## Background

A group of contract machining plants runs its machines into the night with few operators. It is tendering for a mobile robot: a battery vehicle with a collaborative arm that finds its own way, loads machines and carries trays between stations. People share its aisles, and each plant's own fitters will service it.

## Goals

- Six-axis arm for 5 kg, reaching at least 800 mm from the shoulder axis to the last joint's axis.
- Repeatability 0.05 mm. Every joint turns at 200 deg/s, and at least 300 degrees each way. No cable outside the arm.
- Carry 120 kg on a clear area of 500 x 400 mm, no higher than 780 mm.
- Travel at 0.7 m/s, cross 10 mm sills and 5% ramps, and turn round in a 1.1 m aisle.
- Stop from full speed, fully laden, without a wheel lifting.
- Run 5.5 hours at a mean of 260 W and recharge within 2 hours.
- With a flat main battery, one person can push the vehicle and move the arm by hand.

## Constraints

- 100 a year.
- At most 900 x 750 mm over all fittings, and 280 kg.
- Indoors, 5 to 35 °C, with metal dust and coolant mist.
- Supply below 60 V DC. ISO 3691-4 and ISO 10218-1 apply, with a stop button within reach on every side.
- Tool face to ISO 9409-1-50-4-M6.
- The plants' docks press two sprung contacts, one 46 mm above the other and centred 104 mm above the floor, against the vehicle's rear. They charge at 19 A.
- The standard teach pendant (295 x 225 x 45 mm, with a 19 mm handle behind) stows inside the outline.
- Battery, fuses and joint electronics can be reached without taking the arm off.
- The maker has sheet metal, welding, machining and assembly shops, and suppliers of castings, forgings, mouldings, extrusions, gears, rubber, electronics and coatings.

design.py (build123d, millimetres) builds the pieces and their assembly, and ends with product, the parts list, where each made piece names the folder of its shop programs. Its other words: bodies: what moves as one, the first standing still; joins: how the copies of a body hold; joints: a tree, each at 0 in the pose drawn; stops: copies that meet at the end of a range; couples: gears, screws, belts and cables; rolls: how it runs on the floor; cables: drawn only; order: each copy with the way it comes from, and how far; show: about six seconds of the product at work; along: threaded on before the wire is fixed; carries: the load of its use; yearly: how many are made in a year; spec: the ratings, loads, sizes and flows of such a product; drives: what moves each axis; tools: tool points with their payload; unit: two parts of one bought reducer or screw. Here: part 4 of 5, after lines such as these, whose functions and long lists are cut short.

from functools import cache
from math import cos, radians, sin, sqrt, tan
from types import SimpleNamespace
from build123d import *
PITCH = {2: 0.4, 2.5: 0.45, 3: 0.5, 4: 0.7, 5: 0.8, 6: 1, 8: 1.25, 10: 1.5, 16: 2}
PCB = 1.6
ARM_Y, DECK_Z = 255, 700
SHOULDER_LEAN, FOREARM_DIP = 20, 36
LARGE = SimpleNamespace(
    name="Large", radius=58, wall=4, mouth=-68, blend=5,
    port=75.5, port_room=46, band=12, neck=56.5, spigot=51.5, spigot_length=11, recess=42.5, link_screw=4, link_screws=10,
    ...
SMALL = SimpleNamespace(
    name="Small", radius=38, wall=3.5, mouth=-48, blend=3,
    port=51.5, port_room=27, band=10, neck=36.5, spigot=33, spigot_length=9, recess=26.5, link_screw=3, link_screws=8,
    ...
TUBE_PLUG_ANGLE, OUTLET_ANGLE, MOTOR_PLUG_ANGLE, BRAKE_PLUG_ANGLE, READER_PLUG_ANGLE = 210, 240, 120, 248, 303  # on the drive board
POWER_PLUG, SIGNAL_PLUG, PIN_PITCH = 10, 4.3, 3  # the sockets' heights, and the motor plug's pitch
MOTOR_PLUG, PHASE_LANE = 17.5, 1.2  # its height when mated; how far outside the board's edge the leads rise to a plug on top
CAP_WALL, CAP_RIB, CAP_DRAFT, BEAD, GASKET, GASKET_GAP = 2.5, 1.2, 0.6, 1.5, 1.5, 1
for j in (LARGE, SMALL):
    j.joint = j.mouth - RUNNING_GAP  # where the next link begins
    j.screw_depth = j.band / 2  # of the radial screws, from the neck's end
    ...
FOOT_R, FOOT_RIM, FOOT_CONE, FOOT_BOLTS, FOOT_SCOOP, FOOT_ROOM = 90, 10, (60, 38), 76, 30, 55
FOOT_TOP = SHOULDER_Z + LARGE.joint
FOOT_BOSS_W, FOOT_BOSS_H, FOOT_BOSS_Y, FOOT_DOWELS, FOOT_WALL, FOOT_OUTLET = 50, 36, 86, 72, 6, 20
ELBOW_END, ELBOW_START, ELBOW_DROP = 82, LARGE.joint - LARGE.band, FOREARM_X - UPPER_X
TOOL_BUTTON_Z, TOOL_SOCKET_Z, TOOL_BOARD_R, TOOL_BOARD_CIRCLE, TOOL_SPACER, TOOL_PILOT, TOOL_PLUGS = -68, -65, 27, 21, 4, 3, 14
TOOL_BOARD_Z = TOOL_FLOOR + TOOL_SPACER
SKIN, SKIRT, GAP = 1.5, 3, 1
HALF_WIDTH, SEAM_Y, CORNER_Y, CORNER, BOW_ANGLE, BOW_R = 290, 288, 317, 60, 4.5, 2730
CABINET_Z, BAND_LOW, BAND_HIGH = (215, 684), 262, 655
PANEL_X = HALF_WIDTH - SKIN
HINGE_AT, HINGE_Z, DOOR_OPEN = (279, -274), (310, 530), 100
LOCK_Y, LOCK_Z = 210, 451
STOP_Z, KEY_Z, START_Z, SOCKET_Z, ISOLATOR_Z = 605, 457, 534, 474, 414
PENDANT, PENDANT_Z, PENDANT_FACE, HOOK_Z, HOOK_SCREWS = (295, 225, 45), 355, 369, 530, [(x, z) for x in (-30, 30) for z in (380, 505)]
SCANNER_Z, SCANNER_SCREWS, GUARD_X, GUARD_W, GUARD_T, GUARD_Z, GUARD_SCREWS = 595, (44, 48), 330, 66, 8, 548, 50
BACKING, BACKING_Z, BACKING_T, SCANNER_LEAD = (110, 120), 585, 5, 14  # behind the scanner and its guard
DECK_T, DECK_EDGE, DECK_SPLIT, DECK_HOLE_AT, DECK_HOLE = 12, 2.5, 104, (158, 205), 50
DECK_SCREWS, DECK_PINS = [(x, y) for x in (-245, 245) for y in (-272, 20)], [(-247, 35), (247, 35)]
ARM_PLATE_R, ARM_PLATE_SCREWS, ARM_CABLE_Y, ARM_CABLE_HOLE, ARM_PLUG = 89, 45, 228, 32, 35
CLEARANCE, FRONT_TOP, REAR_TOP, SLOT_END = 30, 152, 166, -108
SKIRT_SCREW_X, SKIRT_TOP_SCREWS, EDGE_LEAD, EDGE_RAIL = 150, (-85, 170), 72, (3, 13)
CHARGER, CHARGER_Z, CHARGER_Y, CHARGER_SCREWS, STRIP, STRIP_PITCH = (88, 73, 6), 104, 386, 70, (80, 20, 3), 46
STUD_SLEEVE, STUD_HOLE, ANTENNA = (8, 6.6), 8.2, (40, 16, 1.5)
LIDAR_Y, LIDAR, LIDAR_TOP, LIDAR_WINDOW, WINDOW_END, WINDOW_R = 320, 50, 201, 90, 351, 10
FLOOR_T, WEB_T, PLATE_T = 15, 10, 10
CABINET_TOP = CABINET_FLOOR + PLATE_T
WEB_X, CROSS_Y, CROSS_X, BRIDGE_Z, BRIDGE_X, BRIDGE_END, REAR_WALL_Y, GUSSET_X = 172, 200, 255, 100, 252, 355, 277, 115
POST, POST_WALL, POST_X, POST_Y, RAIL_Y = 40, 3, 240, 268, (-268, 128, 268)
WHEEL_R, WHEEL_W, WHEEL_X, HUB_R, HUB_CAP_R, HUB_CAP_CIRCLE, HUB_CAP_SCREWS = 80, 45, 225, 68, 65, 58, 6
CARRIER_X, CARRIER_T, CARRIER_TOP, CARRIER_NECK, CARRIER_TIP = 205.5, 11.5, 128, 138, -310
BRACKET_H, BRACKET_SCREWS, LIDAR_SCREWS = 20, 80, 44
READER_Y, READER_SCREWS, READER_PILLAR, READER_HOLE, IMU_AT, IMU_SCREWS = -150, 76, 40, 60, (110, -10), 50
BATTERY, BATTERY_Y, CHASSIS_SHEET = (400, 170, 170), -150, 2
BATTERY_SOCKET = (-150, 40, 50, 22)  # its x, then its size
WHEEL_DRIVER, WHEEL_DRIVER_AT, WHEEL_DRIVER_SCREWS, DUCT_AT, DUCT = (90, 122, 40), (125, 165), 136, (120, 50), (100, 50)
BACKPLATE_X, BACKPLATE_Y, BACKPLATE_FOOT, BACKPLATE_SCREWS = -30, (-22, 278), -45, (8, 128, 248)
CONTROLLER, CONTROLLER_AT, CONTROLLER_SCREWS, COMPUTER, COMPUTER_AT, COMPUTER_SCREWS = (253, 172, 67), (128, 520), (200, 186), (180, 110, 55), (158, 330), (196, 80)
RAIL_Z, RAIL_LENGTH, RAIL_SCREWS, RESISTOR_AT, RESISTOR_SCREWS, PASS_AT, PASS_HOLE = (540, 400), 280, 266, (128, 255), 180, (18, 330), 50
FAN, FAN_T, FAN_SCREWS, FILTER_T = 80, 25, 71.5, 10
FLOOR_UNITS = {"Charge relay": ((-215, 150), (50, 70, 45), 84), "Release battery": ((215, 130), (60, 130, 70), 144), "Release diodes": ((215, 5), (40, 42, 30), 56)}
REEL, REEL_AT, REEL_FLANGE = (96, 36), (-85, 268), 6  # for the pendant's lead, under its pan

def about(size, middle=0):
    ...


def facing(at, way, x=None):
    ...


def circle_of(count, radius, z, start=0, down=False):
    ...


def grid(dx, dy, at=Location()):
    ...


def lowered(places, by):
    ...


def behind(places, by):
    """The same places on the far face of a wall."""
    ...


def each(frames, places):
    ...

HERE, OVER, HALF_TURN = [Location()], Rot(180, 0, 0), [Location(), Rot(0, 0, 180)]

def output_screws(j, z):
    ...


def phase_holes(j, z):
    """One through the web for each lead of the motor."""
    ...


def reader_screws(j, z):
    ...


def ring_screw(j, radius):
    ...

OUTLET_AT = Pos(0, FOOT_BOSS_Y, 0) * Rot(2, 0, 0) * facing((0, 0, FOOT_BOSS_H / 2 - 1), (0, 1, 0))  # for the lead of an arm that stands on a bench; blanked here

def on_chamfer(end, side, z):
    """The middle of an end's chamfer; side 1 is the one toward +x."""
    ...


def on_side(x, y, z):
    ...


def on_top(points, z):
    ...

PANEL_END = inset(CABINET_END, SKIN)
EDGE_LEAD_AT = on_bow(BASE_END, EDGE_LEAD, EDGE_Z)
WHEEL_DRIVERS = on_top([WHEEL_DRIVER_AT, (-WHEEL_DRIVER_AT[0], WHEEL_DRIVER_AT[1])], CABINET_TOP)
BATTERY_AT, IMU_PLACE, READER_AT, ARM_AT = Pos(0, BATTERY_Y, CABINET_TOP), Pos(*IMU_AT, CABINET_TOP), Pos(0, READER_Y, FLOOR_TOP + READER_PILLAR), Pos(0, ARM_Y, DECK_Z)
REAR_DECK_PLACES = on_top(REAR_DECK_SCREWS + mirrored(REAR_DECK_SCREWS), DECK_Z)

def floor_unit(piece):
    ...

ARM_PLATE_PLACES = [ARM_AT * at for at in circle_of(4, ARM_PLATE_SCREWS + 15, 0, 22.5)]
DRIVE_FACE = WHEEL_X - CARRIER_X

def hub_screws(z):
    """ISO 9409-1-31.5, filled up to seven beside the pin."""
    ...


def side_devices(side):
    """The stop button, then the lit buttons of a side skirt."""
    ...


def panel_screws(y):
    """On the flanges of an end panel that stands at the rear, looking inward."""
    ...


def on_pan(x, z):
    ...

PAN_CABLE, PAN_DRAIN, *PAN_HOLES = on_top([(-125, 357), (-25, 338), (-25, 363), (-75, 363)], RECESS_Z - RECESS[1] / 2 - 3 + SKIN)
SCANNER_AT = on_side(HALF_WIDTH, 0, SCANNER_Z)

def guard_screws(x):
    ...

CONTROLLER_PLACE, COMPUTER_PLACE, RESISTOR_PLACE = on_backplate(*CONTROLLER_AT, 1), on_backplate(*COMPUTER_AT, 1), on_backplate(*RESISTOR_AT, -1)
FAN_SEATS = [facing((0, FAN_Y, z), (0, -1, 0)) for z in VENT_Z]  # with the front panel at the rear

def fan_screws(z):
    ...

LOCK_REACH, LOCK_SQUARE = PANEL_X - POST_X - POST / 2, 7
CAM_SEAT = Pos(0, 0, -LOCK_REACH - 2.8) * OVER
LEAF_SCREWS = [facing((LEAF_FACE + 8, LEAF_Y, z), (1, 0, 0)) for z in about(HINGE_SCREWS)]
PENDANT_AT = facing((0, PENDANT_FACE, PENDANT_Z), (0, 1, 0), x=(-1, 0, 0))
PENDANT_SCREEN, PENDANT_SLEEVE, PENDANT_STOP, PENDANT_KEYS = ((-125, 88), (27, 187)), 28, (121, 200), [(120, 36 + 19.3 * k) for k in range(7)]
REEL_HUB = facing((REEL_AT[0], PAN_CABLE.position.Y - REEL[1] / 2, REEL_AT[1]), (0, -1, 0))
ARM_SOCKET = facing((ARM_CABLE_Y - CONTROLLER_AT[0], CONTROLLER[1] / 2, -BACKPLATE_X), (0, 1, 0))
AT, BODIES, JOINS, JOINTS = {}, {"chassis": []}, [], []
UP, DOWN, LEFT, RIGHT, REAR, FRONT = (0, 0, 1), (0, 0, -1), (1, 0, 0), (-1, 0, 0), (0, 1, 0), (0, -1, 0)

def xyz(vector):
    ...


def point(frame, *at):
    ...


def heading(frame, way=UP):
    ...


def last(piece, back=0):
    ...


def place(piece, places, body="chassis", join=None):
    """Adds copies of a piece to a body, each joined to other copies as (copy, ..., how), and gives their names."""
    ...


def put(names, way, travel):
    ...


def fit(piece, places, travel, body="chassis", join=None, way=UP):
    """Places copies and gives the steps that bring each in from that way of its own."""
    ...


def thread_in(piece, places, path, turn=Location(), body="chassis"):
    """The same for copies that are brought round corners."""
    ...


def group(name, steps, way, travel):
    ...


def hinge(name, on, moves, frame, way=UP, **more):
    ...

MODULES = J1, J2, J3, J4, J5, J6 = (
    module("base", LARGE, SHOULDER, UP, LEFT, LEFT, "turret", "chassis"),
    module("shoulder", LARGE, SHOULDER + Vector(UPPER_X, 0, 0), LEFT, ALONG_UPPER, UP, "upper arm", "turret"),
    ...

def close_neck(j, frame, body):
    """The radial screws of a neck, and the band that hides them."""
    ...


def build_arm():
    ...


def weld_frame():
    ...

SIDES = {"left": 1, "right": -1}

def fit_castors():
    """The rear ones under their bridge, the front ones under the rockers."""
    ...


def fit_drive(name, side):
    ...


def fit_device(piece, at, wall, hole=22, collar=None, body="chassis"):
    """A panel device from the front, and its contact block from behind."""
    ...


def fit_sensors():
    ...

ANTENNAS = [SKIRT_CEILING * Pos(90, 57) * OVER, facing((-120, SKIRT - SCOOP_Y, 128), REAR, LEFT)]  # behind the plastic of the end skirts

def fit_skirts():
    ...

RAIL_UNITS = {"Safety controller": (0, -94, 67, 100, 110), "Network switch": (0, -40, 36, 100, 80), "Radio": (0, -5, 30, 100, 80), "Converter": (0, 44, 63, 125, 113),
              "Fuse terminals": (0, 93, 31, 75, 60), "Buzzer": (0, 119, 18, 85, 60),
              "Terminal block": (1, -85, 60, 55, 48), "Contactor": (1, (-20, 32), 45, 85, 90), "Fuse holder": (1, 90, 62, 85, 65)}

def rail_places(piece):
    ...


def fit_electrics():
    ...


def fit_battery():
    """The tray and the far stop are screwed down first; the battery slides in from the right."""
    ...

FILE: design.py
def fit_end_panel(name, end):
    panel, corner = name.capitalize() + " panel", lambda side, z: end * on_chamfer(PANEL_END, side, z)
    unit = fit(panel, [end], 10) + fit("Clinch nut M5", behind(each([end], panel_screws(SEAM_Y)), SKIN), 8, join=(panel + "-1", "press"))
    unit += fit("Panel sill", [end], 20, join=(panel + "-1", "weld"), way=DOWN)
    if name == "front":
        box, seats = fit("Fan plate", [end], 10), each([end], FAN_SEATS)
        box += fit("Clinch nut M4", behind(each([end], fan_screws(0)), SKIN), 8, join=("Fan plate-1", "press"))
        JOINS.append(["Fan plate-1", panel + "-1", "weld"])
        unit += group("fan box", box, REAR, 80)
        for at in seats:
            unit += put(place("Fan filter", [at]) + place("Filter mat", [at]), REAR, 15)
        unit += fit("Fan", lowered(seats, -FILTER_T), 20) + fit("Fan guard", lowered(seats, -FILTER_T - FAN_T), 10) + fit("Fan screw", each([end], fan_screws(FILTER_T + FAN_T + 1)), 45)
    else:
        unit += fit("Pendant pan", HERE, 80, join=(panel + "-1", "weld"), way=FRONT)
        unit += fit("Clinch nut M4", behind([on_pan(*at) for at in HOOK_SCREWS], SKIN), 8, join=("Pendant pan-1", "press"))
        unit += fit("Pendant hook", HERE, 80, way=REAR) + fit("Hook screw", lowered([on_pan(*at) for at in HOOK_SCREWS], -CHASSIS_SHEET), 15)
        unit += fit("Pendant buffer", [on_pan(x, PENDANT_Z + 30) for x in about(160)], 80, join=("Pendant pan-1", "glue"))
        unit += fit("Cable reel", HERE, 80, way=FRONT) + fit("Reel screw", PAN_HOLES, 15)
        unit += fit("Grommet", [PAN_CABLE], 15, join=("Pendant pan-1", "press"))
    for band, z in (("Lower band", CABINET_Z[0]), ("Upper band", BAND_HIGH)):
        unit += fit(band, [end * Pos(0, 0, z)], 110, join=(panel + "-1", "glue"), way=REAR)
    for side in (1, -1):
        unit += fit_device("Stop button", corner(side, STOP_Z), SKIN, collar=("Stop collar", 3))
    unit += fit_device("Key switch", corner(-1, KEY_Z), SKIN)
    if name == "front":
        unit += fit_device("Green button", corner(1, START_Z), SKIN, 19) + fit_device("Service socket", corner(1, SOCKET_Z), SKIN) + fit_device("Power switch", corner(1, ISOLATOR_Z), SKIN)
    screws = each([end], panel_screws(SEAM_Y - POST_WALL))
    return group(name + " face", unit, heading(end, REAR), 120) + fit("Panel screw", screws[:2], 55) + fit("Panel screw", screws[2:], 55)


def fit_door(name, turn):
    door, lock, f = name + " door", name + " lock", [turn]
    unit = fit("Door", f, 10, door)
    leaf = last("Door")
    hinges = [turn * Pos(*HINGE_AT, z) for z in HINGE_Z]
    unit += fit("Hinge door leaf", hinges, 30, door, (leaf, "weld"), RIGHT)
    unit += fit("Scanner backing", f, 20, door, (leaf, "glue"), RIGHT)
    unit += fit("Grommet", behind([turn * SCANNER_AT], 2 * SKIN + BACKING_T), 10, door, (last("Scanner backing"), "press"))
    unit += fit("Upper trim", f, 10, door, (leaf, "glue"), LEFT) + fit("Lower trim", f, 10, door, (leaf, "glue"), LEFT)
    unit += put(place("Scanner base", [turn * SCANNER_AT], door) + place("Scanner head", [turn * SCANNER_AT], door), heading(turn, LEFT), 20)
    unit += fit("Scanner screw", each(f, grid(*SCANNER_SCREWS, SCANNER_AT * Pos(0, 0, 8))), 25, door)
    unit += fit("Guard spacer", f, 10, door, way=LEFT) + fit("Scanner guard", f, 10, door, way=LEFT) + fit("Guard screw", each(f, guard_screws(GUARD_X + GUARD_T - 0.1)), 60, door)
    barrel = turn * on_side(PANEL_X, LOCK_Y, LOCK_Z)
    unit += put(place("Lock body", [barrel], door) + place("Lock barrel", [barrel], lock), heading(barrel), 35) + fit("Lock nut", behind([barrel], SKIN), 35, door)
    steps = fit("Door buffer", [turn * on_side(POST_X + POST / 2, POST_Y + 3, z) for z in HINGE_Z], 10, join=(f"Lock post-{len(AT['Door'])}", "glue"))
    steps += fit("Hinge post leaf", hinges, 40, way=LEFT) + fit("Hinge screw", each(hinges, LEAF_SCREWS), 40)
    steps += [{"group": door + " leaf", "steps": unit}, {"put": [f"@{door} leaf"], "path": [[0, 0, 24], heading(turn, (60, 0, 0))]}]
    hinge(door, "chassis", door, turn * Pos(*HINGE_AT, HINGE_Z[0]), DOWN, range=[0, DOOR_OPEN], after={lock: 90}, holds_by=[f"Lock cam-{len(AT['Door'])}", f"Lock keeper-{len(AT['Door'])}"])
    hinge(lock, door, lock, barrel, range=[0, 90], holds_by=[last("Lock body"), last("Lock barrel")])
    way_in = [(-70, 0, 0), (0, -170, 0), (0, 0, 280)]
    return steps + thread_in("Lock cam", [barrel], way_in, turn, lock) + thread_in("Cam screw", behind([barrel], LOCK_REACH + 3), way_in, turn, lock)


def fit_decks():
    unit = fit("Arm plate", [ARM_AT], 10)
    for piece, at in zip(("Foot dowel", "Foot diamond pin"), circle_of(2, FOOT_DOWELS, -DECK_T)):
        unit += fit(piece, [ARM_AT * at], 30, join=("Arm plate-1", "press"))
    steps = group("arm seat", unit, UP, 20) + fit("Arm plate screw", lowered(ARM_PLATE_PLACES, 0.5), 25)
    steps += fit("Left rear deck", HERE, 20) + fit("Right rear deck", HERE, 20) + fit("Rear deck screw", lowered(REAR_DECK_PLACES, 7), 25)
    steps += fit("Deck grommet", [Pos(*DECK_HOLE_AT, DECK_Z)], 15, join=("Left rear deck-1", "press"))
    return steps + fit("Load deck", HERE, 20) + fit("Deck screw", lowered(on_top(DECK_SCREWS, DECK_Z), 6.5), 25)


def hang_pendant():
    names = place("Pendant", [PENDANT_AT], join=("Pendant hook-1", "rests")) + place("Pendant screen", [PENDANT_AT]) + place("Jog keys", [PENDANT_AT * Pos(*at) for at in PENDANT_KEYS])
    names += place("Pendant stop collar", [PENDANT_AT * Pos(*PENDANT_STOP)]) + place("Pendant stop", [PENDANT_AT * Pos(*PENDANT_STOP)])
    return [{"put": names, "path": [[0, 0, 11], [0, 90, 0]]}]


ORDER = weld_frame() + fit_drive("left", 1) + fit_drive("right", -1) + fit_castors() + fit_sensors() + fit_skirts() + fit_electrics() + fit_battery()
ORDER += fit_end_panel("rear", HALF_TURN[0]) + fit_end_panel("front", HALF_TURN[1]) + fit_door("left", HALF_TURN[0]) + fit_door("right", HALF_TURN[1]) + fit_decks()
ORDER += fit("Foot", [ARM_AT], 20) + fit("Foot screw", each([ARM_AT], circle_of(4, FOOT_BOLTS, FOOT_RIM, 45)), 25)
ORDER += fit("Foot blank", [ARM_AT * OUTLET_AT], 15, join=("Foot-1", "press")) + fit("Arm plug", [CONTROLLER_PLACE * ARM_SOCKET], 170)
ORDER += group("arm", build_arm(), UP, 30) + close_neck(LARGE, ARM_AT * Pos(0, 0, FOOT_TOP), "chassis") + hang_pendant()

# The controller allows a full turn each way from the stretched, upright arm, and keeps the links off each other and the deck
for m, way, drawn in ((J1, UP, 0), (J2, UP, SHOULDER_LEAN), (J3, UP, 90 + FOREARM_DIP - SHOULDER_LEAN), (J4, DOWN, 0), (J5, UP, 0), (J6, DOWN, 0)):
    inner, outer = (m.output, m.housing) if m in (J1, J2) else (m.housing, m.output)
    hinge(m.name, inner, outer, m.frame, way, range=[-360 - drawn, 360 - drawn])
    hinge(m.rotor, m.housing, m.rotor, m.frame, way)


# ---------------------------------------------------------------- wiring
def cable(d, colour, *way, bend=3.5):
    """Through rounded corners. A body's name holds for the corners after it; "x", "zy" and the like run along those axes first."""
    corners, body, axes, radius = [], "chassis", "", bend * d
    for item in way:
        if isinstance(item, str):
            body, axes = (body, item) if set(item) <= set("xyz") else (item, axes)
            continue
        for axis in axes:
            here = corners[-1][1]
            step = Vector(*(there if name == axis else now for name, there, now in zip("xyz", item, here)))
            if min((step - here).length, (Vector(item) - step).length) > 2 * radius:
                corners.append((body, step))
        corners.append((body, Vector(item)))
        axes = ""
    ways, through = [(b - a).normalized() for (_, a), (_, b) in zip(corners, corners[1:])], []
    for (body, at), before, after in zip(corners, ways[:1] + ways, ways + ways[-1:]):
        run = radius * (after - before).length / (after + before).length
        through += [[body, xyz(at - before * run), xyz(before)], [body, xyz(at + after * run), xyz(after)]] if run > 1 else [[body, xyz(at), xyz((before + after).normalized())]]
    return {"d": d, "finish": colour + " rubber", "through": through}


def two_cores(lead):
    """The same lead as its plus and minus core, side by side."""
    beside = lambda at, way, side: xyz(Vector(at) + Vector(way).cross(Vector(1, 1, 1)).normalized() * side * 0.28 * lead["d"])
    return [{"d": lead["d"] / 2, "finish": colour + " rubber", "through": [[body, beside(at, way, side), way] for body, at, way in lead["through"]]} for colour, side in (("red", 1), ("black", -1))]


def out_of(frame, length, *at):
    """A terminal that looks along the frame's z, and the first corner of its cable."""
    return [point(frame, *at), point(frame * Pos(0, 0, length), *at)]


def into(frame, length, *at):
    return out_of(frame, length, *at)[::-1]


def data_socket(j, radius, angle=0):
    """Beside a bus socket of the drive board."""
    return Rot(0, 0, angle) * Pos(radius, -j.data_plug)


def from_socket(m, radius, data):
    """Up from a bus socket; the data pair rises from its own."""
    top, crest = m.j.board_z + PCB, m.j.top - CAP_WALL - 4
    return [(m.housing, radius, top + POWER_PLUG, point(data, 0, 0, top + SIGNAL_PLUG)), (m.housing, radius, crest, point(data, 0, 0, crest))], crest


def port_stretch(m):
    """From the board over its edge, down between sleeve and wall, and out of the port."""
    j = m.j
    lane, (rise, crest) = (j.sleeve + j.radius - j.wall) / 2, from_socket(m, j.port_plug, m.frame * data_socket(j, j.port_plug))
    return m.frame, rise + [(m.housing, lane, crest), (m.housing, lane, 0), (m.housing, j.port + 10, 0)]


def tube_stretch(m, angle=TUBE_PLUG_ANGLE):
    """From the board over the retainer into the cable tube, where the wires twist."""
    j = m.j
    rise, crest = from_socket(m, j.tube_plug, m.frame * data_socket(j, j.tube_plug, TUBE_PLUG_ANGLE))
    return m.frame * Rot(0, 0, angle), rise + [(m.housing, 0, crest), (m.housing, 0, j.tube_end - 10)]


def backward(stretch):
    return stretch[0], stretch[1][::-1]


def arm_run(d, *stretches):
    """Plus, the data pair and minus, side by side."""
    ways, across = {"red": [], "grey": [], "black": []}, None
    for frame, corners in stretches:
        side = -1 if across and Vector(heading(frame, REAR)).dot(across) < 0 else 1
        across = Vector(heading(frame, REAR)) * side
        for k, way in enumerate(ways.values()):
            way += [item for body, x, z, *data in corners for item in (body, data[0] if data and k == 1 else point(frame, x, (k - 1) * side * (d + 0.2), z))]
    return [cable(d, colour, *way) for colour, way in ways.items()]


def phase_lead(m, hole, aside):
    """From the winding through the web and straight through the mated plug to its pin; to a plug on top, round the board's edge."""
    j, face = m.j, m.j.board_z + PCB
    on = lambda x, z: point(m.frame * Rot(0, 0, MOTOR_PLUG_ANGLE), x, aside, z)
    start, lane, crest = point(hole, 0, 0, j.stack[1] + j.winding), j.board + PHASE_LANE, face + MOTOR_PLUG + 3.5 * j.phase
    if j.motor_plug_under:
        way = point(hole, 0, 0, j.web + 2), on(j.motor_plug, j.board_z - MOTOR_PLUG - 2), on(j.motor_plug, j.board_z - POWER_PLUG)
    else:
        way = point(hole, 0, 0, j.web + 6), on(lane, j.web + 8), on(lane, crest), on(j.motor_plug, crest), on(j.motor_plug, face + POWER_PLUG)
    return cable(j.phase, "grey", m.housing, start, *way, bend=3)


def joint_leads(m):
    j, top = m.j, m.j.board_z + PCB
    lead = lambda d, angle, *corners: cable(d, "grey", m.housing, *[point(m.frame * Rot(0, 0, angle), x, 0, z) for x, z in corners])
    leads = [phase_lead(m, hole, k * PIN_PITCH) for k, hole in enumerate(each([m.frame], phase_holes(j, 0)), -1)]
    leads.append(lead(1.2, BRAKE_PLUG_ANGLE, (j.brake, j.web + 5), (j.brake_plug, j.web + 5), (j.brake_plug, j.board_z - SIGNAL_PLUG)))
    return leads + [lead(1.1, READER_PLUG_ANGLE, (j.reader, j.retainer_z - 1.2), (j.reader_plug, j.retainer_z - 1.2), (j.reader_plug, top + SIGNAL_PLUG))]


def wire_arm():
    riser, board = ARM_AT * Rot(0, 0, 90), TOOL_BOARD_Z + PCB
    rise = riser, [("chassis", ARM_CABLE_Y - ARM_Y, CONTROLLER_AT[1] + CONTROLLER[1] / 2 + ARM_PLUG - DECK_Z), ("chassis", ARM_CABLE_Y - ARM_Y, 2), ("chassis", 0, 32), ("chassis", 0, FOOT_TOP + 10)]
    bend = J3.out, [("forearm", 0, LARGE.joint), ("forearm", 0, ELBOW_DROP), ("forearm", ELBOW_END, ELBOW_DROP)]
    cables = arm_run(LARGE.wire, rise, backward(tube_stretch(J1))) + arm_run(LARGE.wire, port_stretch(J1), backward(tube_stretch(J2))) + arm_run(LARGE.wire, port_stretch(J2), backward(port_stretch(J3)))
    cables += arm_run(SMALL.wire, tube_stretch(J3, OUTLET_ANGLE), bend, backward(port_stretch(J4)))
    cables += arm_run(SMALL.wire, tube_stretch(J4), backward(port_stretch(J5))) + arm_run(SMALL.wire, tube_stretch(J5), backward(port_stretch(J6)))
    cables += arm_run(SMALL.wire, tube_stretch(J6), (J6.out * Rot(0, 0, 90), [("flange", 0, SMALL.joint), ("flange", 0, board + POWER_PLUG, point(J6.out, 0, -SMALL.data_plug, board + SIGNAL_PLUG))]))
    for angle, stem, z in ((0, 13, TOOL_SOCKET_Z), (90, 14, TOOL_BUTTON_Z), (180, 13, TOOL_SOCKET_Z), (270, 14, TOOL_BUTTON_Z)):
        corners = (SMALL.radius - stem, z), (TOOL_PLUGS, z), (TOOL_PLUGS, board + SIGNAL_PLUG)
        cables.append(cable(1.6, "grey", "flange", *[point(J6.out * Rot(0, 0, angle), x, 0, z) for x, z in corners]))
    return cables + [lead for m in MODULES for lead in joint_leads(m)]


def face_of(piece, number=0):
    """The front of a unit on the rails: x runs toward the robot's front, y up."""
    return rail_places(piece)[number] * Pos(0, 0, RAIL_UNITS[piece][4])


def side_of(frame, size, x, y):
    """The middle of the side of a case that looks toward (x, y)."""
    return frame * facing((x * size[0] / 2, y * size[1] / 2, size[2] / 2), (x, y, 0), x=(0, 0, 1))


REAR_LANE, MIDDLE_LANE, BASE_LANE = 286, -38, 131  # behind the backplate; between it and the battery; through the slots of the cross webs
SAFETY, CONVERTER, SWITCH, RADIO = (face_of(name) for name in ("Safety controller", "Converter", "Network switch", "Radio"))
FUSE, TERMINALS, BRANCHES = (face_of(name) for name in ("Fuse holder", "Terminal block", "Fuse terminals"))
CONTACTORS = face_of("Contactor", 1), face_of("Contactor", 0)
CONTROLLER_FRONT, COMPUTER_FRONT = side_of(CONTROLLER_PLACE, CONTROLLER, -1, 0), side_of(COMPUTER_PLACE, COMPUTER, -1, 0)
DRIVER_FRONTS, DRIVER_BACKS = ([side_of(at, WHEEL_DRIVER, 0, y) for at in WHEEL_DRIVERS] for y in (-1, 1))


def floor_side(piece, x, y):
    return side_of(floor_unit(piece), FLOOR_UNITS[piece][1], x, y)


def floor_top(piece):
    return floor_unit(piece) * Pos(0, 0, FLOOR_UNITS[piece][1][2])


def corner_device(end, side, z, length=30):
    """Into the contact block of a device on a corner of the cabinet."""
    return into(behind([end * on_chamfer(PANEL_END, side, z)], SKIN + length)[0], 30)


def wire_power():
    socket, duct_x = Vector(BATTERY_SOCKET[0], BATTERY_Y, CABINET_TOP + SKIRT + BATTERY[2]), 10 - DUCT_AT[0]
    cables = [cable(5, "red", socket + (-6, 25, 17), "y", *into(FUSE, 30, 8, 4)[1:]), cable(5, "black", socket + (6, 25, 6), "y", *into(TERMINALS, 30, -20, -7)[1:])]
    cables += [cable(5, "red", *out_of(FUSE, 45, -8, -22), *into(CONTACTORS[0], 20, 0, -22)), cable(5, "red", *out_of(CONTACTORS[0], 20, 0, 22), *into(CONTACTORS[1], 20, 0, 22)),
               cable(5, "red", *out_of(CONTACTORS[1], 20, 0, -22), *into(TERMINALS, 62, 20, -17))]
    cables += [cable(2.5, "red", *out_of(FUSE, 62, -8, 26), *into(CONVERTER, 14, 22, -48)), cable(2.5, "black", *out_of(TERMINALS, 79, 20, 15), "zy", *into(CONVERTER, 14, -22, -48))]
    back = side_of(rail_places("Terminal block")[0], RAIL_UNITS["Terminal block"][2:], -1, 0)
    reach, feed = REAR_LANE - back.position.Y, side_of(CONTROLLER_PLACE, CONTROLLER, 1, 0)
    cables += [cable(7, "black", *out_of(back, reach, 8, 12), "x", *into(feed, REAR_LANE - feed.position.Y, 0, 50))]
    cables += [cable(7, "black", *out_of(back, reach, x, -10), "z", *into(at, REAR_LANE - at.position.Y)) for x, at in zip((-6, 12), DRIVER_BACKS)]
    cables += [cable(5, "black", point(TERMINALS, 20, -27.5, -36), point(RESISTOR_PLACE, RESISTOR_AT[0] - TERMINALS.position.Y + 20, 20, 12))]
    to_battery = lambda k: ["y", (duct_x - 10 * k, MIDDLE_LANE, 445), "y", socket + (0, 12 - 24 * k, 58), socket + (0, 12 - 24 * k, 22)]
    for k, (colour, lug) in enumerate(zip(("black", "red"), AT["Charging lug"])):  # the charging contacts lead through the relay to the battery, the red one through a fuse too
        start, duct = Vector(point(lug, 18, 0, 2.7)), DUCT_AT[1] + 15 - 30 * k
        x = (68 - 12 * k) * (1 if start.X > 0 else -1)
        way = [start, "xz", (x, start.Y - 40, BASE_LANE - 2), "yx", (duct_x, duct, 275 + 8 * k), "xz", *into(floor_side("Charge relay", 0, -1), 50 + 30 * k, 0, 12 - 24 * k)]
        onward = out_of(floor_top("Charge relay"), 186 - 115 * k, 24 * k - 12, -15)
        cables += [cable(4, colour, *way), cable(4, colour, *onward, *(["yz", *into(FUSE, 32, 24, -22)] if k else to_battery(k)))]
    cables.append(cable(4, "red", *out_of(FUSE, 16, 24, 22), *to_battery(1)))
    cables.append(cable(4, "black", *out_of(CONVERTER, 16, 22, 45), *into(BRANCHES, 69, 0, 28)))
    for (name, side), driver in zip(SIDES.items(), DRIVER_FRONTS):
        for d, x, duct, z in ((6, 41, 40, 172), (4, 66, 60, 160)):  # motor with brake, then encoder
            duct_at = Vector(side * (DUCT_AT[0] - 40 + duct / 4), duct, 0)
            end = Vector(duct_at.X, driver.position.Y, driver.position.Z + 50 - duct)
            cables.append(cable(d, "orange", name + " carrier", (side * x, 0, WHEEL_R + 30), "chassis", (side * x, 0, z), duct_at + (0, 0, z), "z", end))
    return cables


def over_rocker(at):
    """Through the web's slot and over the rocker, into the back of a device beside it."""
    (x, y, z), high = at.position, CARRIER_NECK + 1.5
    side = 1 if x > 0 else -1
    if z > CARRIER_TOP:
        return [(side * (WEB_X - 10), y, high - 3.5), (x, y, high - 3.5)]
    return [(side * (WEB_X - 20), y, high), (x - side * 10.5, y, high), (x - side * 10.5, y, z), (x, y, z)]


def base_ways():
    """The ways from under the right duct to the devices of the base."""
    ways = []
    for side in SIDES.values():
        stop, *lamps = (behind([at], SKIRT + length)[0] for at, length in zip(side_devices(side), (30, 28, 28, 28)))
        ways += [["xy", *(over_rocker(at) if at.position.Y < 0 else into(at, 70))] for at in [stop] + [at for at in lamps if 95 < at.position.Z < 135]]
    for end in HALF_TURN:
        ways.append(["x", *into(end * facing((12, LIDAR_Y - LIDAR / 2 - 2, BASE_LANE + 3), FRONT), 130)])
        ways.append(["x", point(end, EDGE_LEAD, CROSS_Y - 40, BASE_LANE), point(end, EDGE_LEAD, BRIDGE_END + 9, BASE_LANE), *into(behind([end * EDGE_LEAD_AT], -EDGE_RAIL[0])[0], 25)])
    for at in AT["LED module"]:
        x, y = (1 if v > 0 else -1 for v in xyz(at.position)[:2])
        ways.append(["x", (82 * x, (CROSS_Y - 40) * y, BASE_LANE - 3), "yx", *into(at * Pos(20 * (y < 0), 0, 2.5), 20)])
    return ways


def wire_safety():
    ways = []
    for k, way in enumerate(base_ways()):
        x, y = -DUCT_AT[0] - 4 - 10 * (k % 4), DUCT_AT[1] - 15 + 10 * (k // 4)
        ways.append(["yz", (x, y, 290 + 4 * k), (x, y, BASE_LANE + 3 * (k % 3)), *way])
    plain = list(range(len(ways)))[-len(AT["LED module"]):]  # lights and buzzer take two single cores
    ways += [["zy", *corner_device(end, side, z)] for end in HALF_TURN for side, z in ((1, STOP_Z), (-1, STOP_Z), (-1, KEY_Z))]
    ways.append(["zy", *corner_device(HALF_TURN[1], 1, START_Z, 28)])
    for name, turn in zip(SIDES, HALF_TURN):  # the scanners' cables twist beside the hinges
        x, y, low = HINGE_AT[0] - 7, HINGE_AT[1] + 38, 270
        first = ["zy", (POST_X - 15, MIDDLE_LANE, low), (POST_X - 15, y, low)] if name == "left" else ["zy"]
        ways.append(first + [point(turn, x, y, low), name + " door", point(turn, x, y, SCANNER_Z), *into(turn * SCANNER_AT * OVER, HALF_WIDTH - x)])
    ways += [["zy", *into(at, 28, 14, 0)] for at in CONTACTORS]
    plain.append(len(ways))
    ways += [["zy", *into(face_of("Buzzer"), 30)], ["zy", *into(BRANCHES, 80, -12, 16)], ["zy", *into(SWITCH, 30, 0, 34)]]
    ways += [["zy", *into(CONTROLLER_FRONT, CONTROLLER_FRONT.position.Y - MIDDLE_LANE, 10, -50)]]
    ways += [["zy", *into(at, REAR_LANE - at.position.Y, 10, 25)] for at in DRIVER_BACKS]
    ways += [["yx", *into(floor_top("Charge relay"), 60, 0, 20)]]
    leads = [cable(3, "grey", *out_of(SAFETY, 24 + 1.3 * k, 12 * (k % 5) - 24, 14 * (k // 5) - 35), *way) for k, way in enumerate(ways)]
    return [core for k, lead in enumerate(leads) for core in (two_cores(lead) if k in plain else [lead])]


def wire_release():
    """From the buffer battery over the rear key switch and the diodes to the wheels' brakes and the arm's bus."""
    battery, diodes, lane = floor_top("Release battery"), floor_top("Release diodes"), REAR_LANE + 5
    key = lambda x: into(behind([on_chamfer(PANEL_END, -1, KEY_Z)], SKIN + 30)[0], 22, x)
    ways = [[*out_of(BRANCHES, 105, 12, -14), "yz", (195, MIDDLE_LANE + 4, 340), "y", *into(battery, 56, -20, -50)],
            [*out_of(battery, 22, -20, 50), "y", (-200, lane, 306), "xz", *key(7)],
            [*out_of(diodes, 70, -12, 14), "y", (-208, lane, 314), "xz", *key(-7)],
            [*out_of(diodes, 256, 10, 0), "yx", *into(CONTROLLER_FRONT, CONTROLLER_FRONT.position.Y - MIDDLE_LANE, 20, -20)],
            [*out_of(diodes, 24, -12, 0), "xy", *into(DRIVER_FRONTS[0], 14, 12, -38)],
            [*out_of(diodes, 40, 0, -14), "y", (-150, MIDDLE_LANE + 4, 284), "y", *into(DRIVER_FRONTS[1], 14, 12, 25)]]
    return [cable(3, "yellow", *way) for way in ways]

def wire_signals():
    through = lambda dz: (BACKPLATE_X - 60, PASS_AT[0], PASS_AT[1] + dz)
    computer = lambda x, y, length=COMPUTER_FRONT.position.Y - PASS_AT[0]: out_of(COMPUTER_FRONT, length, x, y)
    cables = [cable(4, "black", *computer(0, 0), through(0), "xz", *into(BRANCHES, 67, -6, -28)), cable(4, "blue", *computer(0, -12), through(12), "xz", *into(SWITCH, 42, 0, -34))]
    cables += [cable(3, "violet", *computer(-12, 12), through(-12), "xz", *into(DRIVER_FRONTS[1], 25, 8, 25)), cable(3, "violet", *computer(12, 40, 20), "xz", *into(DRIVER_FRONTS[0], 25, 8, -25))]
    cables += [cable(3, "grey", *computer(15, 28, 90), "x", *into(IMU_PLACE, 25, 0, 0, 22)),
               cable(4, "blue", *computer(18, -30, 30), "x", (DUCT_AT[0] + 20, DUCT_AT[1], BASE_LANE), "x", *into(READER_AT * facing((0, 31, 30), REAR), 60))]
    cables += [cable(4, "blue", *out_of(SWITCH, 46, 0, -20), "zy", *into(CONTROLLER_FRONT, CONTROLLER_FRONT.position.Y - MIDDLE_LANE, 10, 55)),
               cable(4, "blue", *out_of(SWITCH, 20, 0, -6), *into(RADIO, 20, 0, -6)), cable(4, "blue", *out_of(SWITCH, 92, 0, 8), "zy", *corner_device(HALF_TURN[1], 1, SOCKET_Z))]
    cables += [cable(2.5, "black", *out_of(BRANCHES, 66, x, y), *into(at, 46, 0, y)) for at, x, y in ((SWITCH, 0, 21), (RADIO, 6, 8))]
    for k, (end, antenna) in enumerate(zip(HALF_TURN, ANTENNAS)):  # the lidars' scans, and the antennas
        down = lambda x, y: ["yz", (-DUCT_AT[0] + x, DUCT_AT[1] + y, 280 - 10 * k), (-DUCT_AT[0] + x, DUCT_AT[1] + y, BASE_LANE + 2)]
        cables.append(cable(4, "blue", *out_of(SWITCH, 70 + 6 * k, 10, -13 - 14 * k), *down(24, 6 - 12 * k), "x", *into(end * facing((-12, LIDAR_Y - LIDAR / 2 - 2, BASE_LANE + 3), FRONT), 130)))
        cables.append(cable(2.5, "black", *out_of(RADIO, 58 + 4 * k, 0, -24 - 12 * k), *down(34, 6 - 12 * k), "x", point(end, 50 + 30 * k, CROSS_Y - 40, BASE_LANE + 2), "y", *into(antenna, 18, 0, 0, ANTENNA[2])))
    cables += [cable(3, "black", *out_of(CONVERTER, 45, 22, 0), "zy", *corner_device(HALF_TURN[1], 1, ISOLATOR_Z))]
    for at, y in zip(AT["Fan"], (14, 28)):
        cables += two_cores(cable(2.5, "black", *out_of(BRANCHES, 30, 12, y - 28), "yz", *into(at * facing((0, 0, FAN_T), UP), 45)))
    (x, y, z), lane = PAN_CABLE.position, REAR_LANE + 14  # the pendant's lead runs onto its reel, and on from the reel's hub
    cables += [cable(5, "black", (x, y, PENDANT_Z - PENDANT_SLEEVE), (x, y, z - SKIN - 4))]
    cables += [cable(5, "black", point(REEL_HUB, 0, 0, 14), (REEL_AT[0], lane, REEL_AT[1]), (70, lane, REEL_AT[1]), "yz", *into(side_of(CONTROLLER_PLACE, CONTROLLER, 0, -1), 25, 10, -110))]
    gauge = BATTERY_AT * facing((BATTERY_SOCKET[0] + 15, BATTERY_SOCKET[2] / 2, SKIRT + BATTERY[2] + 14), REAR)
    cables += [cable(3, "violet", *computer(18, 15, COMPUTER_FRONT.position.Y - MIDDLE_LANE - 7), "zx", *into(gauge, MIDDLE_LANE + 7 - gauge.position.Y))]
    lamps = behind(side_devices(1)[1:], SKIRT + 28)
    for way, at in ((-1, lamps[0]), (1, lamps[2])):
        cables += two_cores(cable(2, "grey", *out_of(lamps[1], 12, 0, 7 * way), *into(at, 12)))
    return cables


# Rails; all stay under 60 V, so no metal needs an earth
#   51.2 V, 50 A fuse, 6 mm2: battery > fuse holder > two contactors in series > fused terminals > arm controller (20 A), two wheel drivers (30 A peak, 4 mm2) and braking resistor.
#   51.2 V charge, 19 A, 4 mm2: the two charging strips > the charge relay > the holder's 25 A fuse > the battery. The relay closes only on a charger's voltage, and its diode lets nothing flow out,
#   so the strips are dead unless docked and a flat battery still charges; its contact tells the safety controller, which then forbids travel.
#   24 V, 10 A: the holder's 10 A fuse > converter, which the power switch turns on > fuse terminals > safety controller (4 A), computer (4 A), network switch, radio and the two fans (1 A each).
#   24 V release, 3 A for 20 minutes: buffer battery (kept charged from the fans' fuse) > rear key switch > three diodes > both wheel brakes and the arm's bus (yellow). It needs neither main battery nor contactors.
#   The arm controller and the wheel drivers take 24 V for their logic through their cables from the safety controller, so they stay awake after a stop.
#   48 V, 20 A in the arm: arm controller > arm plug > base > shoulder > elbow board > its 7 A fuse > the three wrist boards > tool board (0.5 mm2), with the RS-485 pair beside it.
#   Bus and pair have a plug each, and pass a cable tube one after the other: the large plug, 13.5 across, a bore of 15; the wrists' plug, 8.4 across, a bore of 9.
#   12 V and 3.3 V: made on each drive board for its gate drivers, encoders and controller; 24 V 0.6 A: made on the tool board for the two sockets.
# Drives
#   Each arm motor: three phase leads (1.5 and 0.5 mm2) to the bridge of its own board. Its brake: the board's low-side switch, pulsed to 24 V. Its two encoders: the read head under the board, and the reader's lead.
#   The large joints have three cores of 0.75 mm2 to a pole of the bus and two plug pins to a phase; each pole and phase is drawn as one wire
#   Each wheel motor with its brake, and its encoder: two orange cables to its driver, which the computer commands over CAN (violet).
# Stops and sensors
#   Six stop buttons, two safety edges, two lidars, two side scanners, two key switches, the start button and lamps: one grey cable each to the safety controller; corner lights and buzzer: two cores each.
#   A stop is of category 1: arm controller and wheel drivers brake with their motors, the wheels at 1.2 m/s2; 0.7 s later the safety controller drops both contactors and the safe torque off, and all brakes close by their springs.
#   The arm controller reports a folded arm to the safety controller over two channels; without that report the vehicle doesn't travel, and its wheel motors hold it in place.
#   The pendant's stop reaches it through the reel and the arm controller.
#   With the rear key turned, its second pole holds the contactors open and the vehicle can be pushed. On 24 V the arm's boards do not drive: each shorts its motor to damp it,
#   and opens its brake while its encoders feel the joint pushed by hand.
#   The battery's gauge reports charge, current and temperature to the computer over CAN (violet).
#   Code reader and inertial sensor: the computer. The lidars' scans: a blue cable each to the switch. Antennas: a coaxial lead each to the radio. Tool buttons and sockets: the tool board.
# A button's cable ends on its contact block. Sheathed cables hold all the cores of their unit; their plugs, ties and slack for twisting are not drawn
CABLES = wire_arm() + wire_power() + wire_safety() + wire_release() + wire_signals()


# ---------------------------------------------------------------- materials, finishes and bought units
S235, DC01, DX51D = "mild steel S235", "steel DC01", "galvanised steel DX51D"
AL6061, AL5052, A356 = "aluminium 6061-T6", "aluminium 5052-H32", "aluminium A356"
WHITE, GREY, DARK, FRAME, BLUE = "#f6f6f2 paint", "#77787a paint", "#4c4d4f paint", "#202022 paint", "#c4d6e8 paint"
DECK, SILVER, GRAPHITE, ALU, STEEL, ZINC = "#d8d8da paint", "#cbcbcb paint", "#2c2c2e paint", "aluminium", "steel", "zinc steel"
RED, YELLOW, CYAN, GREY_PLASTIC, BLACK = "#f00c0c plastic", "#f0d800 plastic", "#10d8e8 plastic", "#77787a plastic", "black plastic"
CASTOR = "swivel castor 75 x 30, polyurethane, 150 kg"
WHEEL_DRIVE = "servo motor 48 V 400 W with encoder, spring-applied brake 0.6 N m and planetary gearbox 25:1"
LARGE_GEAR, SMALL_GEAR = (f"hat-type strain wave reducer size {size}, high torque, 100:1, with crossed roller bearing" for size in (25, 14))
LARGE_MOTOR, SMALL_MOTOR = "frameless servo motor 76 mm, 48 V 600 W, 1.7 N m, 3.7 peak", "frameless servo motor 50 mm, 48 V 120 W, 0.3 N m, 0.9 peak"
LARGE_BRAKE, SMALL_BRAKE = "spring-applied brake 24 V 2.2 N m", "spring-applied brake 24 V 0.3 N m"
LARGE_TUBE_BEARING, SMALL_TUBE_BEARING = "sealed ball bearing 6704, 20 x 27 x 4", "sealed ball bearing 6701, 12 x 18 x 4"
FAN_FILTER = "filter cassette for 80 mm fans with a washable open-cell mat, 30 ppi"
LOCK = "quarter-turn lock 22 mm with stops and detent"
SCANNER, PENDANT_UNIT = "side laser scanner 270 deg, 24 V 4 W", "teach pendant 10.4 inch with stop button and enabling switch, 24 V 12 W"


def made(folder, material, finish, **more):
    return {"folder": folder, "material": material, "finish": finish, **more}


def bought(what, finish=None, grams=None, **more):
    return {"bought": what, **({"finish": finish} if finish else {}), **({"grams": grams} if grams else {}), **more}


def holes(places, d, depth, pitch=None):
    return [{"male": False, "d": d, "pitch": pitch or PITCH[d], "from": point(at), "to": point(at, 0, 0, -depth)} for at in places]


def stem(d, length, pitch=None):
    return [{"male": True, "d": d, "pitch": pitch or PITCH[d], "from": [0, 0, 0], "to": [0, 0, -length]}]


def pillar_threads(d, length, thread):
    return stem(d, thread) + holes([Pos(0, 0, length)], d, 2.4 * d)


PIECES = {
    "Floor plate": made("floor_plate", S235, FRAME),
    "Left web": made("left_web", S235, FRAME),
    "Right web": made("right_web", S235, FRAME),
    "Cross web": made("cross_web", S235, FRAME),
    "Front web": made("front_web", S235, FRAME),
    "Gusset": made("gusset", S235, FRAME),
    "Castor bridge": made("castor_bridge", S235, FRAME),
    "Front bridge": made("front_bridge", S235, FRAME),
    "Rear wall": made("rear_wall", S235, FRAME),
    "Cabinet floor": made("cabinet_floor", S235, FRAME),
    "Side rail": made("side_rail", S235, FRAME),
    "Cross rail": made("cross_rail", S235, FRAME),
    "Plate lug": made("plate_lug", S235, FRAME),
    "Lock keeper": made("lock_keeper", S235, FRAME),
    "Top plate": made("top_plate", S235, FRAME),
    "Hinge post": made("hinge_post", S235, FRAME),
    "Lock post": made("lock_post", S235, FRAME),
    "Rivet nut": bought("flush rivet nut M5 x 11", ZINC, 2, threads=holes(HERE, 5, 11)),
    "Duct edging": bought("nylon edging strip for 10 mm plate", BLACK, 5, material="nylon"),
    "Arm cable grommet": bought("nylon snap bush 32 / 28", BLACK, 3, material="nylon"),
    "Backplate grommet": bought("nylon snap bush 50 / 46", BLACK, 3, material="nylon"),
    "Arm plate": made("arm_plate", S235, ZINC),
    "Arm plate screw": bought("ISO10642 M8x20"),
    "Foot dowel": bought("ISO2338 6x20"),
    "Foot diamond pin": bought("diamond locating pin 6 x 20, hardened, with an m6 shank", STEEL, 4),
    "Castor plate": bought(CASTOR, ZINC, 450),
    "Castor fork": bought(CASTOR, ZINC, 400),
    "Castor wheel": bought(CASTOR, "#8c1c14 plastic", 300),
    "Castor screw": bought("ISO4762 M8x16"),
    "Wheel carrier": made("wheel_carrier", S235, ZINC),
    "Castor pad": made("castor_pad", S235, ZINC),
    "Pivot pin": made("pivot_pin", "steel C45", ZINC),
    "Pivot screw": bought("ISO4762 M8x20"),
    "Pivot sleeve": made("pivot_sleeve", S235, ZINC),
    "Pivot bush": bought("flanged PTFE-lined plain bush 25 x 28 x 16.5, flange 35", "brass", 18),
    "Sleeve screw": bought("ISO4762 M6x16"),
    "Pivot washer": bought("shaft end washer 9 x 35 x 4", ZINC, 28),
    "Pivot end screw": bought("ISO4762 M8x16"),
    "Wheel buffer": bought("polyurethane buffer 20 x 22 with M6 stud, 3 kN", "#d8c070 rubber", 16, threads=stem(6, 10)),
    "Wheel motor": bought(WHEEL_DRIVE, BLACK, 3300),
    "Drive flange": bought(WHEEL_DRIVE, STEEL, 300, threads=holes(hub_screws(DRIVE_FACE), 5, 11)),
    "Gearbox screw": bought("ISO4762 M4x16"),
    "Wheel hub": made("wheel_hub", AL6061, ALU),
    "Hub pin": bought("ISO2338 5x12"),
    "Tyre": bought("polyurethane tyre 160 x 45, bore 136, 300 kg", "#303032 rubber", 480),
    "Hub screw": bought("ISO4762 M5x20"),
    "Hub cap": made("hub_cap", AL5052, DARK),
    "Hub cap screw": bought("ISO7380 M4x12", "blackened steel"),
    "Code reader pillar": bought("hexagon pillar M5 x 40", STEEL, 20, threads=pillar_threads(5, READER_PILLAR, 10)),
    "Code reader": bought("floor code reader with ring light, 24 V 6 W", BLACK, 250),
    "Code reader screw": bought("ISO4762 M5x12"),
    "Base lid": made("base_lid", AL5052, GREY),
    "Lid screw": bought("ISO7380 M4x12"),
    "Lidar bracket": made("lidar_bracket", DX51D, ZINC),
    "Lidar": bought("safety lidar 270 deg, 24 V 6 W", RED, 500, threads=holes(grid(0, LIDAR_SCREWS, OVER), 4, 8)),
    "Lidar screw": bought("ISO4762 M4x8"),
    "Bracket screw": bought("ISO4762 M4x10"),
    "Hatch pillar": bought("hexagon pillar M4 x 40.5", STEEL, 12, threads=pillar_threads(4, FRONT_TOP - SKIN - BRIDGE_Z - PLATE_T, 8)),
    "Left skirt": made("left_skirt", AL5052, GREY),
    "Right skirt": made("right_skirt", AL5052, GREY),
    "Clinch nut M4": bought("CLINCH M4"),
    "Clinch nut M5": bought("CLINCH M5"),
    "Base stop collar": bought("stop button collar 60 x 10", YELLOW, 18),
    "Stop collar": bought("stop button legend ring 60 x 3", YELLOW, 8),
    "Base stop button": bought("emergency stop button 40 mm, 22 mm stem", RED, 30, threads=stem(22, 20, 1.5)),
    "Stop button": bought("emergency stop button 30 mm, 22 mm stem", RED, 25, threads=stem(22, 20, 1.5)),
    "Contact block": bought("contact block with lock nut, two poles, 24 V 3 A", BLACK, 22, threads=holes([OVER], 22, 18, 1.5)),
    "Lamp block": bought("lamp and contact block with lock nut, 24 V", BLACK, 15, threads=holes([OVER], 19, 18, 1)),
    "Red button": bought("push button 19 mm with red ring light, 24 V", "#e07878 plastic", 14, threads=stem(19, 16, 1)),
    "Green button": bought("push button 19 mm with green ring light, 24 V", "#6fd878 plastic", 14, threads=stem(19, 16, 1)),
    "Yellow button": bought("push button 19 mm with yellow ring light, 24 V", "#dcd868 plastic", 14, threads=stem(19, 16, 1)),
    "Key switch": bought("key switch 22 mm, 24 V", "chrome", 40, threads=stem(22, 16, 1.5)),
    "Service socket": bought("capped network socket 22 mm", "#14889c plastic", 25, threads=stem(22, 16, 1.5)),
    "Power switch": bought("power switch 22 mm, 60 V 3 A", BLACK, 25, threads=stem(22, 16, 1.5)),
    "Skirt screw": bought("ISO10642 M4x12"),
    "Front skirt": made("front_skirt", "ABS", GREY_PLASTIC),
    "Rear skirt": made("rear_skirt", "ABS", GREY_PLASTIC),
    "Front light": made("front_light", "acrylic", CYAN),
    "Rear light": made("rear_light", "acrylic", CYAN),
    "LED module": bought("LED module 24 V 1 W", "white plastic", 3),
    "Antenna": bought("self-adhesive dual-band antenna 40 x 16 with coaxial lead", BLACK, 3),
    "Charging pillar": bought("hexagon pillar M5 x 28", STEEL, 14, threads=pillar_threads(5, CHARGER_Y - SKIRT - BRIDGE_END, 8)),
    "Charging block": made("charging_block", "acetal (POM)", "#707072 plastic"),
    "Charging block screw": bought("ISO10642 M5x20", "blackened steel"),
    "Charging strip": made("charging_strip", "copper", "copper"),
    "Charging stud": bought("STUD M5x20"),
    "Charging sleeve": bought("brass spacer 5.3 x 8 x 6.6", "brass", 1.6),
    "Charging lug": bought("tinned ring lug M5 for 4 mm2", "copper", 2),
    "Charging spring washer": bought("conical spring washer DIN 6796 M5", "blackened steel", 0.7),
    "Charging nut": bought("ISO4032 M5"),
    "Hatch": made("hatch", DC01, GREY),
    "Hatch screw": bought("ISO7380 M4x8"),
    "Edge rail": made("edge_rail", AL5052, ALU),
    "Rail screw": bought("ISO10642 M4x16"),
    "Safety edge": bought("rubber safety edge 13 x 17 for a 13 x 3 rail, with end pieces, 24 V", "black rubber", 240, material="rubber EPDM"),
    "Edge screw": bought("ISO4762 M4x20", "blackened steel"),
    "Wheel cover": made("wheel_cover", A356, GREY),
    "Cover screw": bought("ISO4762 M4x16", "blackened steel"),
    "Backplate": made("backplate", AL5052, ALU),
    "Arm controller": bought("compact arm controller, 48 V DC 20 A, with a two-channel safe output for a folded arm", DARK, 2500, threads=holes([ARM_SOCKET], 20, 9, 1)),
    "Arm plug": bought("keyed round plug M20 x 1, 60 V 20 A with a data pair", ZINC, 45, threads=stem(20, 8, 1)),
    "Navigation computer": bought("fanless navigation computer, 24 V 40 W", BLACK, 1500),
    "Braking resistor": bought("braking resistor 5 ohm 200 W with chopper", ALU, 300),
    "Unit screw": bought("ISO4762 M4x8"),
    "DIN rail": bought("top hat rail EN 60715 35 x 7.5", ZINC, 90),
    "Safety controller": bought("two-channel safety controller with timed outputs, 24 V 8 W, with rail clip", YELLOW, 450),
    "Network switch": bought("eight-port network switch, 24 V 4 W, with rail clip", DARK, 250),
    "Radio": bought("wireless client with two antenna sockets, 24 V 5 W, with rail clip", DARK, 250),
    "Converter": bought("DC converter 48 V to 24 V 240 W, with rail clip", ALU, 950),
    "Fuse terminals": bought("five fuse terminals 24 V with 4 A, 4 A, 1 A, 1 A and 1 A fuses, with rail clip", "grey plastic", 90),
    "Buzzer": bought("warning buzzer 24 V 1 W, with rail clip", BLACK, 70),
    "Terminal block": bought("distribution terminals 60 V 76 A with a 25 A fuse to each branch, with rail clip", "grey plastic", 180),
    "Contactor": bought("DC contactor 60 V 63 A with precharge, coil 24 V, with rail clip", "grey plastic", 450),
    "Fuse holder": bought("three-way isolating fuse holder with 50 A, 25 A and 10 A fuses, with rail clip", "white plastic", 240),
    "Plate screw": bought("ISO4762 M5x10"),
    "Washer M5": bought("ISO7089 M5"),
    "Fan plate": made("fan_plate", DC01, FRAME),
    "Fan filter": bought(FAN_FILTER, BLACK, 14),
    "Filter mat": bought(FAN_FILTER, "#202022 plastic", 1, material="foam"),
    "Fan": bought("fan 80 x 25, 24 V 2 W", BLACK, 85),
    "Fan guard": bought("finger guard for 80 mm fans", ZINC, 22),
    "Fan screw": bought("ISO4762 M4x40"),
    "Wheel driver": bought("servo drive 48 V 30 A peak with brake output and safe torque off", BLACK, 550),
    "Inertial sensor": bought("inertial sensor, 24 V 1 W", "orange plastic", 60),
    "Battery tray": made("battery_tray", AL5052, ALU),
    "Battery liner": bought("self-adhesive sponge rubber strip 360 x 18 x 6", "black rubber", 6, material="foam"),
    "Battery": bought("LiFePO4 battery 51.2 V 36 Ah with protection board, thermistor, charge gauge and CAN port", "#28384c paint", 22000),
    "Battery clamp": made("battery_clamp", DX51D, ZINC),
    "Battery pad": bought("self-adhesive rubber pad 150 x 30 x 3", "black rubber", 16, material="rubber EPDM"),
    "Tray screw": bought("ISO10642 M4x12"),
    "Battery stop": made("battery_stop", DX51D, ZINC),
    "Stop screw": bought("ISO4762 M5x12"),
    "Battery rod": bought("ROD M6x210"),
    "Washer M6": bought("ISO7089 M6"),
    "Clamp nut": bought("ISO7040 M6"),
    "Charge relay": bought("two-pole charge relay 60 V 40 A with charger sensing and ideal diode", BLACK, 220),
    "Release battery": bought("DC buffer module 24 V with 1.2 Ah battery, charger and 5 A fuse", "grey plastic", 1300),
    "Release diodes": bought("decoupling diode module 100 V 5 A, three channels", BLACK, 60),
    "Front panel": made("front_panel", DC01, WHITE),
    "Rear panel": made("rear_panel", DC01, WHITE),
    "Panel sill": made("panel_sill", DC01, WHITE),
    "Pendant pan": made("pendant_pan", DC01, DARK),
    "Pendant hook": made("pendant_hook", DX51D, DARK),
    "Hook screw": bought("ISO7380 M4x8"),
    "Pendant buffer": bought("self-adhesive rubber buffer 20 x 25", "black rubber", 9, material="rubber"),
    "Cable reel": bought("spring cable reel with ratchet, end stop and gland, for 3 m of 5 mm pendant cable", BLACK, 450, threads=holes(lowered(PAN_HOLES, SKIN), 3, REEL_FLANGE)),
    "Reel screw": bought("ISO7380 M3x6", "blackened steel"),
    "Grommet": bought("cable grommet 14 / 9", "black rubber", 2, material="rubber"),
    "Lower band": made("lower_band", DC01, DARK),
    "Upper band": made("upper_band", DC01, DARK),
    "Panel screw": bought("ISO4762 M5x8"),
    "Door": made("door", DC01, WHITE),
    "Hinge post leaf": bought("concealed lift-off hinge 50 mm, screw-on leaf with pin", STEEL, 75),
    "Hinge door leaf": bought("concealed lift-off hinge 50 mm, weld-on leaf", STEEL, 50, material="mild steel S235"),
    "Upper trim": made("upper_trim", DC01, DARK),
    "Lower trim": made("lower_trim", DC01, DARK),
    "Scanner base": bought(SCANNER, "#9cc4e4 paint", 80),
    "Scanner head": bought(SCANNER, RED, 50),
    "Scanner screw": bought("ISO4762 M3x16"),
    "Scanner backing": made("scanner_backing", S235, ZINC),
    "Guard spacer": made("guard_spacer", AL6061, GREY),
    "Scanner guard": made("scanner_guard", AL6061, GREY),
    "Guard screw": bought("ISO10642 M4x55"),
    "Lock body": bought(LOCK, "chrome", 45, threads=stem(22, 20, 1.5)),
    "Lock barrel": bought(LOCK, "chrome", 25, threads=holes([CAM_SEAT], 5, 12)),
    "Lock nut": bought("panel nut M22 x 1.5", ZINC, 10, threads=holes([OVER], 22, 5, 1.5)),
    "Door buffer": bought("self-adhesive rubber buffer 12 x 28", "black rubber", 4, material="rubber"),
    "Hinge screw": bought("ISO4762 M5x16"),
    "Lock cam": bought("lock cam 33 mm", ZINC, 16),
    "Cam screw": bought("ISO7380 M5x10"),
    "Left rear deck": made("left_rear_deck", AL6061, DECK),
    "Right rear deck": made("right_rear_deck", AL6061, DECK),
    "Rear deck screw": bought("ISO4762 M4x12"),
    "Deck grommet": bought("membrane grommet 50", "black rubber", 18, material="rubber"),
    "Load deck": made("load_deck", AL6061, DECK),
    "Deck screw": bought("ISO4762 M6x14"),
    "Foot screw": bought("ISO4762 M8x20"),
    "Pendant": bought(PENDANT_UNIT, "#24344c plastic", 1150),
    "Pendant screen": bought(PENDANT_UNIT, BLACK, 110),
    "Jog keys": bought(PENDANT_UNIT, "#d8dcf4 plastic", 2),
    "Pendant stop collar": bought(PENDANT_UNIT, YELLOW, 4),
    "Pendant stop": bought(PENDANT_UNIT, RED, 20),
    "Foot": made("foot", A356, BLUE),
    "Foot blank": bought("silicone blanking plug 20", "#c4d6e8 rubber", 3, material="silicone"),
    "Large housing": made("large_housing", A356, BLUE),
    "Large cap": made("large_cap", "ABS", BLUE),
    "Large gasket": made("large_gasket", "foam", "#606a74 rubber"),
    "Large output flange": made("large_output_flange", AL6061, ALU),
    "Large slide ring": made("large_slide_ring", "PTFE", "white plastic"),
    "Large cable tube": made("large_cable_tube", AL6061, ALU),
    "Large motor shaft": made("large_motor_shaft", "steel C45", STEEL),
    "Large bearing plate": made("large_bearing_plate", AL6061, ALU),
    "Large drive board": made("large_drive_board", "FR4", "green plastic"),
    "Large retainer": made("large_retainer", AL5052, ALU),
    "Large flexspline": bought(LARGE_GEAR, STEEL, 720),
    "Large circular spline": bought(LARGE_GEAR, STEEL, 380, threads=holes(output_screws(LARGE, LARGE.output_face), LARGE.gear_screw, 2.5 * LARGE.gear_screw)),
    "Large wave generator": bought(LARGE_GEAR, STEEL, 140),
    "Large stator": bought(LARGE_MOTOR, "copper", 540),
    "Large rotor": bought(LARGE_MOTOR, STEEL, 165),
    "Large bearing inner": bought("BEARING 6805"),
    "Large bearing outer": bought("BEARING 6805"),
    "Large bore ring": bought("snap ring for a 37 mm bore, 1.2 thick", "blackened steel", 1.9, flexible=True),
    "Large shaft ring": bought("snap ring for a 25 mm shaft, 1.2 thick", "blackened steel", 1.3, flexible=True),
    "Large tube ring": bought("snap ring for a 20 mm shaft, 1.2 thick", "blackened steel", 1, flexible=True),
    "Large preload spring": bought("wave spring washer for 37 mm bearings, free height 2.5", STEEL, 1),
    "Large shaft seal": bought("shaft seal 25 x 32 x 4 NBR", "black rubber", 3, material="rubber NBR"),
    "Large V-ring": bought("V-ring VA-20 NBR", "black rubber", 1.2, material="rubber NBR"),
    "Large tube bearing inner": bought(LARGE_TUBE_BEARING, STEEL, 2.4),
    "Large tube bearing outer": bought(LARGE_TUBE_BEARING, STEEL, 3.3),
    "Large brake": bought(LARGE_BRAKE, "blackened steel", 330),
    "Large brake disc": bought(LARGE_BRAKE, STEEL, 48),
    "Large speed ring": bought("incremental encoder ring 40 mm", BLACK, 18),
    "Large angle ring": bought("absolute encoder ring 34 mm, 20 bit, with keyed hub", BLACK, 12, threads=holes(ring_screw(LARGE, LARGE.angle_ring), 2, LARGE.angle_ring - LARGE.tube)),
    "Large angle reader": bought("absolute encoder reader 44 mm, 3.3 V", "green plastic", 7, threads=holes(reader_screws(LARGE, LARGE.retainer_z), 2, 3)),
    "Large pillar": bought("hexagon pillar M3 x 28", "brass", 5.3, threads=pillar_threads(LARGE.pillar_screw, LARGE.pillar, LARGE.pillar_thread)),
    "Large upper pillar": bought("hexagon pillar M3 x 12", "brass", 2.4, threads=pillar_threads(LARGE.pillar_screw, LARGE.upper_pillar, LARGE.pillar_thread)),
    "Large band": bought("flat silicone sealing band 111.5 x 12", "#c4d6e8 rubber", 6, material="silicone"),
    "Large grommet": bought("silicone grommet for a 16 mm bore", "black rubber", 1, material="silicone"),
    "Large sealing washer": bought("nylon sealing washer 3.1 x 5.5 x 0.5", "white plastic", 0.01, material="nylon"),
    "Large gear screw": bought("ISO4762 M4x30"),
    "Large output screw": bought("ISO4762 M4x14"),
    "Large brake screw": bought("ISO4762 M3x25"),
    "Large retainer screw": bought("ISO4762 M3x12"),
    "Large link screw": bought("ISO10642 M4x12"),
    "Large cap screw": bought("ISO4762 M3x12"),
    "Small housing": made("small_housing", A356, BLUE),
    "Small cap": made("small_cap", "ABS", BLUE),
    "Small gasket": made("small_gasket", "foam", "#606a74 rubber"),
    "Small output flange": made("small_output_flange", AL6061, ALU),
    "Small slide ring": made("small_slide_ring", "PTFE", "white plastic"),
    "Small cable tube": made("small_cable_tube", AL6061, ALU),
    "Small motor shaft": made("small_motor_shaft", "steel C45", STEEL),
    "Small bearing plate": made("small_bearing_plate", AL6061, ALU),
    "Small drive board": made("small_drive_board", "FR4", "green plastic"),
    "Small retainer": made("small_retainer", AL5052, ALU),
    "Small flexspline": bought(SMALL_GEAR, STEEL, 210),
    "Small circular spline": bought(SMALL_GEAR, STEEL, 130, threads=holes(output_screws(SMALL, SMALL.output_face), SMALL.gear_screw, 2.5 * SMALL.gear_screw)),
    "Small wave generator": bought(SMALL_GEAR, STEEL, 45),
    "Small stator": bought(SMALL_MOTOR, "copper", 135),
    "Small rotor": bought(SMALL_MOTOR, STEEL, 38),
    "Small bearing inner": bought("BEARING 6803"),
    "Small bearing outer": bought("BEARING 6803"),
    "Small bore ring": bought("snap ring for a 26 mm bore, 1.2 thick", "blackened steel", 1.2, flexible=True),
    "Small shaft ring": bought("snap ring for a 17 mm shaft, 1.2 thick", "blackened steel", 0.8, flexible=True),
    "Small tube ring": bought("snap ring for a 12 mm shaft, 1.2 thick", "blackened steel", 0.6, flexible=True),
    "Small preload spring": bought("wave spring washer for 26 mm bearings, free height 2", STEEL, 1),
    "Small shaft seal": bought("shaft seal 17 x 23 x 3 NBR", "black rubber", 1, material="rubber NBR"),
    "Small V-ring": bought("V-ring VA-12 NBR", "black rubber", 0.5, material="rubber NBR"),
    "Small tube bearing inner": bought(SMALL_TUBE_BEARING, STEEL, 1.2),
    "Small tube bearing outer": bought(SMALL_TUBE_BEARING, STEEL, 1.9),
    "Small brake": bought(SMALL_BRAKE, "blackened steel", 70),
    "Small brake disc": bought(SMALL_BRAKE, STEEL, 12),
    "Small speed ring": bought("incremental encoder ring 26 mm", BLACK, 8),
    "Small angle ring": bought("absolute encoder ring 20 mm, 19 bit, with keyed hub", BLACK, 6, threads=holes(ring_screw(SMALL, SMALL.angle_ring), 2, SMALL.angle_ring - SMALL.tube)),
    "Small angle reader": bought("absolute encoder reader 28 mm, 3.3 V", "green plastic", 4, threads=holes(reader_screws(SMALL, SMALL.retainer_z), 2, 3)),
